Hand-over after the data-centre operator's site visit.

They run single-mode optical patch cords over their racks, and cords left on ordinary cable tray get crushed and snagged. They want an overhead fibre raceway. This job is its straight channel section, as a short fill-in length of 600 to 750 mm. They would take 100,000 a year.

**Capacity.** At least 200 cords of 6.4 mm diameter, about 40 g a metre each, filling no more than half the inside cross-section. Cords are laid in from above and never threaded, so the opening must be at least 120 mm clear. After years at half fill, the floor may dish by no more than 3 mm across its width. Nothing sharp and no fastener may touch the cords.

**Room.** Without cover or bracket, at most 190 mm wide and 125 mm high. One fitter holds it overhead, so at most 2 kg a length.

**Fixing.** It stands on flat-topped brackets up to 1.5 m apart. The fitters stock DIN 603 M6 cup square bolts (head up to 16.55 mm across and 3.88 mm high, neck up to 6.48 mm square) and want to tighten them from below with one spanner. It must also be possible to fasten a length to a bracket added after the run is joined up and full. A length must come out without unplugging a cord.

**Handling.** Fitters lean on the open edge near ends that are not yet joined. Allow 100 N sideways, with no crack and no lasting bend.

**Surroundings.** Indoor air up to 50 °C. Any plastic must meet UL 94 V-0. They will not earth-bond it. It must be yellow, and a scratch must not show another colour.

We will draw the cover, couplers and brackets afterwards to suit the channel. The cover must clip on without tools and open from either side.

We have the usual cable-management works: sheet metal, moulding, extrusion, machining, sawing, welding and coating, with outside suppliers for castings, fasteners, rubber and compounds.

The designer's answer:

**What the cords ask for**

A 6.4 mm cord covers 32.2 mm², so 200 of them at half fill need 12,900 mm² inside. I aim higher, at about 14,750 mm², which takes 229 cords. At 40 g a metre those weigh 9.2 kg, or 90 N a metre, and I design for 100 N.

Brackets stand up to 1.5 m apart. A bracket under this length may therefore bear a whole span: 150 N of cords plus the channel's own weight. The other load is the fitter's 100 N sideways on the open edge. I place it 40 mm from a free end, and I expect it to be the harder case.

**Steel or plastic**

A folded 1 mm steel trough of this size, with lips, has about 400 mm of developed width. Even at 600 mm long that is 400 × 1 × 600 mm × 7.85 g/cm³ = 1.9 kg, which leaves little of the 2 kg for any means of fixing. It would also need an earth bond, and its paint would scratch through. Extruded aluminium is lighter but has the same two faults.

Rigid PVC insulates, takes its colour right through, can be had to V-0 and stands 60 °C for good. I choose it, in yellow.

**Deep or wide**

A low trough using the full 190 mm would have shorter walls, which suits the sideways push. But its floor would be about 175 mm wide instead of 150 mm, and dishing grows with the cube of that width, so by 1.6 times.

For a 1 mm strip of the 150 mm floor, simply supported, with 0.1 N on it and 4.2 mm thick, the dish is 5 × 0.1 × 150³ / (384 × 3,000 × 6.17) = 0.24 mm. I allow three times that for creep, which gives 0.7 mm. The wide floor would reach 1.1 mm, which would also pass. But for the same room inside, its walls would be only about 14 mm lower. A push nearer the floor also spreads over less wall, so the bending would ease by just 5%.

I stay with the deeper shape: 167.1 mm wide and 112.8 mm high overall, 99.1 mm deep inside. The sideways push settles the wall. At 3.2 mm thick, the floor would dish 1.6 mm after creep, which would pass, but the push would bend the wall with 41 MPa, close to what PVC yields at even in a cool room. I use 4.2 mm for floor, walls, lips and rails alike, so that they cool evenly.

The walls lean out 4 degrees. That wins back about 6 mm a side at the top, where the lips take room. The lower corners are 13 mm outside and 8.8 mm inside, which keeps the wall even round the bend and avoids a sharp crease where the sideways push bends it most.

**An edge that a cover can hinge on**

A plain top edge would hold a cover only by friction. I want a hook, and the same one on both sides, so that the cover can open from either.

At 99.8 mm up, each wall jogs inward in a shoulder. From there a lip rises 13 mm, curls outward and hangs down round a cavity 3.4 mm wide. A 3.5 mm groove between the lip's tip and the shoulder lets the cover's hook in from outside. The lip's back, on the trough's side, has an 8 mm radius. The tip stands 2.5 mm inside the overall width, leaving room for the cover's edge. Because the lip jogs inward, nothing stands out beyond the walls and a coupler can slide over the end.

Below each shoulder, a 2.4 mm inner rib leaves a 3 mm slot and stiffens the free edge. The rib ends in line with the lip, so the clear opening is 138.5 mm at its narrowest.

**Holding it down without touching the floor**

Bolts through the floor would put heads among the cords, so the fixings go underneath, on rails 9.5 mm high.

One slot on the centreline would be the simplest. But the 100 N push, 103 mm up, tips the channel with 10,300 N·mm. On a base 128 mm wide, a central slot would load its bolt with 10,300 / 64 = 160 N, at the middle of the floor, where it is softest. Two slots, 44.55 mm either side of centre on the same base, give a lever of 109 mm and about 95 N.

Each slot is formed by an L rail and a T rail:

- **Bolt room.** It is 18.5 mm wide and 5.3 mm high, for a head of 16.55 by 3.88 mm. Rails 8.5 mm high would leave the highest head only 8.5 - 4.2 - 3.88 = 0.42 mm.
- **Mouth.** It is 6.8 mm wide, so the 6.48 mm square neck cannot turn and one spanner from below is enough. The head bears on about 4 mm each side, after the edge rounding.
- **Outer flange.** The T rail's foot stands out 6 mm beyond its web, with 5.3 mm free above it. Bolts have to slide in from an end, which is impossible once the run is joined. A bracket added later grips these flanges with screw-down clamps instead.

The rail webs meet the floor with 1.6 mm radii.

Clamps hold lengthwise only by friction. PVC grows about 0.07 mm a metre for each degree, so this length grows 1.6 mm over 35 degrees. The couplers must leave room for that.

**One die and a saw**

All these features run the full length, so one profile die makes them and there is nothing to assemble. Moulding would need cores as long as the channel to clear the lip cavities and bolt slots. At 67 km of profile a year, extrusion is the obvious choice.

It asks for an even wall, ribs no thicker than the wall, and rounded edges; mine are at least 0.8 mm. Every cavity is open to the outside, so the die needs no mandrel.

The saw on our line holds no profile shorter than four times its width: 4 × 167.1 = 668 mm. I cut at 670 mm, inside the range asked for. The ends are plain and square, so that floors meet flush in a coupler. They must be deburred after the saw.

The compound is bought in. The M6 bolts come from the fitters' stock.

**On site**

Brackets are hung and levelled first. Bolts go into the slots from the end, if they are used. Couplers go on, the run is seated and the nuts or clamps are tightened. Then the cords go in, and the cover last. A short length gets a bracket of its own, so that its couplers need not act as beams.

To take a length out, the fitter removes the cover, lifts the cords clear, releases the couplers and fixings, and raises it straight up.

**Check against the brief**

- **Length 600 to 750 mm:** met, 670 mm.
- **200 cords at half fill:** met, 229.
- **Opening 120 mm:** met, 138.5 mm.
- **Size 190 by 125 mm:** met, 167.1 by 112.8 mm over everything.
- **Mass 2 kg:** to be weighed on the extruded sample. The section is about 1,980 mm², so 1,980 × 670 mm × 1.4 g/cm³ = 1.86 kg. A denser compound or a wall on the thick side could use up the rest.
- **Floor dish 3 mm:** 0.7 mm by calculation. Creep at 50 °C is still to be tested.
- **Bracket load:** the span weighs 191 N with the channel. With half of it at each end, 335 mm from a central bracket, the moment is 32,000 N·mm. Over the 95 mm between floor and lips, and 195 mm² of lip, that is 1.7 MPa. Where the walls' load crosses the floor into the rails I estimate 4 MPa, still to be tested, against 11 MPa allowed for good in a cool room and less at 50 °C.
- **100 N sideways:** to be tested; this is the weak spot. If the load spreads at 45 degrees, it bends 132 mm of wall: 6 × 100 × 92 / (132 × 4.2²) = 24 MPa. PVC yields at 45 to 50 MPa in a cool room and, I reckon, at about 30 MPa in 50 °C air, so the wall should spring back, but with little to spare. A 3.2 mm wall would bear 41 MPa, and a lasting bend would be likely. The lip spreads the load further, and my closer estimate is 21 MPa with only the outer flanges clamped. The edge still moves about 12 mm at the push and 15 mm at the end. A coupler or end cap ties the walls in service, but fitters lean on the edge before one is on. Before release, an extruded sample must spring back from the push at 50 °C.
- **Nothing sharp, no fastener among the cords:** met along the length. At the ends it depends on the deburring.
- **Bolts from below, and brackets added later:** met by the slots and the outer flanges, provided that the bracket's bolt holes clear the square neck, which can reach below the 4.2 mm foot. The mouth leaves the largest neck only 0.32 mm of play, so it must be gauged as the profile is made.
- **Removal without unplugging:** the open top lets the cords lift out. The couplers, still to be drawn, must also release the length upwards or slide clear of its ends.
- **No earth bond, yellow throughout:** met by the material.
- **Air up to 50 °C:** to be tested. It is under the 60 °C that the material stands for good, but the channel is softer and weaker there.
- **UL 94 V-0:** to be tested on the bought compound, at the ribs' 2.4 mm as well as the wall.
- **Cover clips on and opens from either side:** both lips are alike. The snap is to be tested once the cover is drawn.

design.py (build123d, millimetres) builds the pieces and their assembly, and ends with product, the parts list, where each made piece names the folder of its shop programs. Its other words: order: each copy with the way it comes from, and how far; stands: false if it is held, hung or bolted down; mounted: what a wall, door or bench holds; part_of: the larger machine; carries: the load of its use; yearly: how many are made in a year; spec: the ratings, loads, sizes and flows of such a product; tools: tool points with their payload.

FILE: design.py
from math import cos, radians, tan

from build123d import *


# Trough
LENGTH = 670
WIDTH = 167.1
HEIGHT = 112.8
WALL = 4.2  # one thickness for floor, walls, lips and rails, so that they cool evenly
LEAN = 4  # degrees, outward
CORNER_R = 13
SHOULDER_R = 2
EDGE_R = 0.8  # all other lengthwise edges

# Hooked lips that the cover snaps onto
LIP_H = 13  # above the shoulder
LIP_SETBACK = 2.5  # room for the cover's edge
LIP_CAVITY = 3.4  # takes the cover's hook
LIP_BACK_R = 8
LIP_NOSE_R = 1.5
GROOVE = 3.5  # between the hook's tip and the shoulder

# Inner ribs: each stiffens its wall's edge and forms a slot under the shoulder
RIB_GAP = 3
RIB_T = 2.4

# Base rails: a T and an L on each side form a slot for DIN 603 M6 cup square bolts, slid in from an end
RAIL_H = 9.5
RAIL_ROOT_R = 1.6  # where the webs meet the floor
BASE_W = 128  # over the flanges that the bracket's clamps grip
FLANGE = 6
SLOT_W = 18.5  # for the DIN 603 M6 head, 16.55 across and 3.88 high at most
SLOT_MOUTH = 6.8  # keeps the DIN 603 M6 square neck, 6.48 at most, from turning

BRACKET_PITCH = 1500  # at most, along a coupled run
CABLE_LOAD = 100  # N a metre, half filled with 6.4 mm cables
HAND_LOAD = 100  # N, sideways on a lip near its end

FLOOR_Z = RAIL_H + WALL
SHOULDER_Z = HEIGHT - LIP_H
SHOULDER_Y = WIDTH / 2 - SHOULDER_R + SHOULDER_R / tan(radians(45 - LEAN / 2))
JOG_Z = SHOULDER_Z - WALL
LIP_W = LIP_CAVITY + 2 * WALL
HOOK_Y = WIDTH / 2 - LIP_SETBACK
STEM_Y = HOOK_Y - LIP_W
RIB_Z = JOG_Z - RIB_GAP - RIB_T
SLOT_Y = BASE_W / 2 - FLANGE - WALL - SLOT_W / 2
ON_BASE = (Align.CENTER, Align.MIN)


def on_wall(z, depth=0):
    """The point of the leaning wall at height z, so deep under its outer face."""
    return SHOULDER_Y - (SHOULDER_Z - z) * tan(radians(LEAN)) - depth / cos(radians(LEAN)), z


def corner(sketch, point):
    return sketch.vertices().sort_by_distance(point)[0]


def sharp_corners(sketch):
    """The vertices at which the outline kinks."""
    edges = sketch.wire().order_edges()
    return [corner(sketch, b @ 0) for a, b in zip(edges, edges[1:] + edges[:1]) if (a % 1).get_angle(b % 0) > 1]


def section():
    """The extruded profile: x across the channel, y up."""
    with BuildSketch() as lip:
        with Locations((STEM_Y, JOG_Z)):
            Rectangle(LIP_W, HEIGHT - JOG_Z, align=Align.MIN)
        fillet(corner(lip, (STEM_Y, HEIGHT)), LIP_BACK_R)
        offset(amount=-WALL, mode=Mode.SUBTRACT)
        with Locations((STEM_Y + WALL, SHOULDER_Z)):
            Rectangle(LIP_W, GROOVE, align=Align.MIN, mode=Mode.SUBTRACT)
        fillet(corner(lip, (HOOK_Y, HEIGHT)), LIP_NOSE_R)
        fillet(corner(lip, (STEM_Y, JOG_Z)), SHOULDER_R)

    with BuildSketch() as rails:
        with Locations((SLOT_Y, 0)):
            Rectangle(SLOT_W + 2 * WALL, RAIL_H, align=ON_BASE)
            Rectangle(BASE_W / 2 - SLOT_Y, WALL, align=Align.MIN)
            Rectangle(SLOT_MOUTH, WALL, align=ON_BASE, mode=Mode.SUBTRACT)
        with Locations((SLOT_Y, WALL)):
            Rectangle(SLOT_W, RAIL_H, align=ON_BASE, mode=Mode.SUBTRACT)

    with BuildSketch() as profile:
        Polygon((0, RAIL_H), on_wall(RAIL_H), on_wall(SHOULDER_Z), (HOOK_Y - WALL, SHOULDER_Z),
                (HOOK_Y - WALL, JOG_Z), on_wall(JOG_Z, WALL), on_wall(FLOOR_Z, WALL), (0, FLOOR_Z), align=None)
        fillet(corner(profile, on_wall(RAIL_H)), CORNER_R)
        fillet(corner(profile, on_wall(FLOOR_Z, WALL)), CORNER_R - WALL)
        fillet(corner(profile, on_wall(SHOULDER_Z)), SHOULDER_R)
        with Locations((STEM_Y, RIB_Z)):
            Rectangle(on_wall(RIB_Z, WALL / 2)[0] - STEM_Y, RIB_T, align=Align.MIN)
        add([lip.sketch, rails.sketch])
        fillet([corner(profile, root) for root in rails.vertices().group_by(Axis.Y)[-1]], RAIL_ROOT_R)
        mirror(about=Plane.YZ)
        fillet(sharp_corners(profile), EDGE_R)
    return profile.sketch


def make_channel():
    profile = section()
    with BuildPart() as channel:
        with BuildSketch(Plane.YZ):
            add(profile)
        extrude(amount=LENGTH / 2, both=True)
    return channel.part


if __name__ == "__main__":
    assembly = Compound(children=[
        Location((0, 0, 0)) * make_channel(),  # Channel-1
    ])

product = {
    "name": "Fibre raceway channel 6x4",
    "yearly": 100000,
    "pieces": {"Channel": {"folder": "channel", "material": "PVC", "finish": "#ffe24e plastic"}},
    "order": [{"put": ["Channel-1"]}],
    "part_of": "overhead fibre raceway",
    "stands": False,
    "mounted": ["Channel-1"],  # only its rails are held, by a bracket's clamps or bolts
    "carries": [{"on": ["Channel-1"], "newtons": CABLE_LOAD * BRACKET_PITCH / 1000}],  # over a bracket it bears a whole span's cables
    "spec": {
        "size": [LENGTH, WIDTH, HEIGHT],
        "grams": 1860,
        "loads": [{"on": "Channel-1", "newtons": HAND_LOAD, "way": [0, -1, 0], "at": [40 - LENGTH / 2, -STEM_Y, SHOULDER_Z + GROOVE]}],
        "mates": [["Channel-1", "slot for DIN 603 M6 bolt"]],
        "swap": {"pull": [0, 0, 1], "grip": "Channel-1", "tools": True},  # once cables, couplers and clamps are off
    },
}
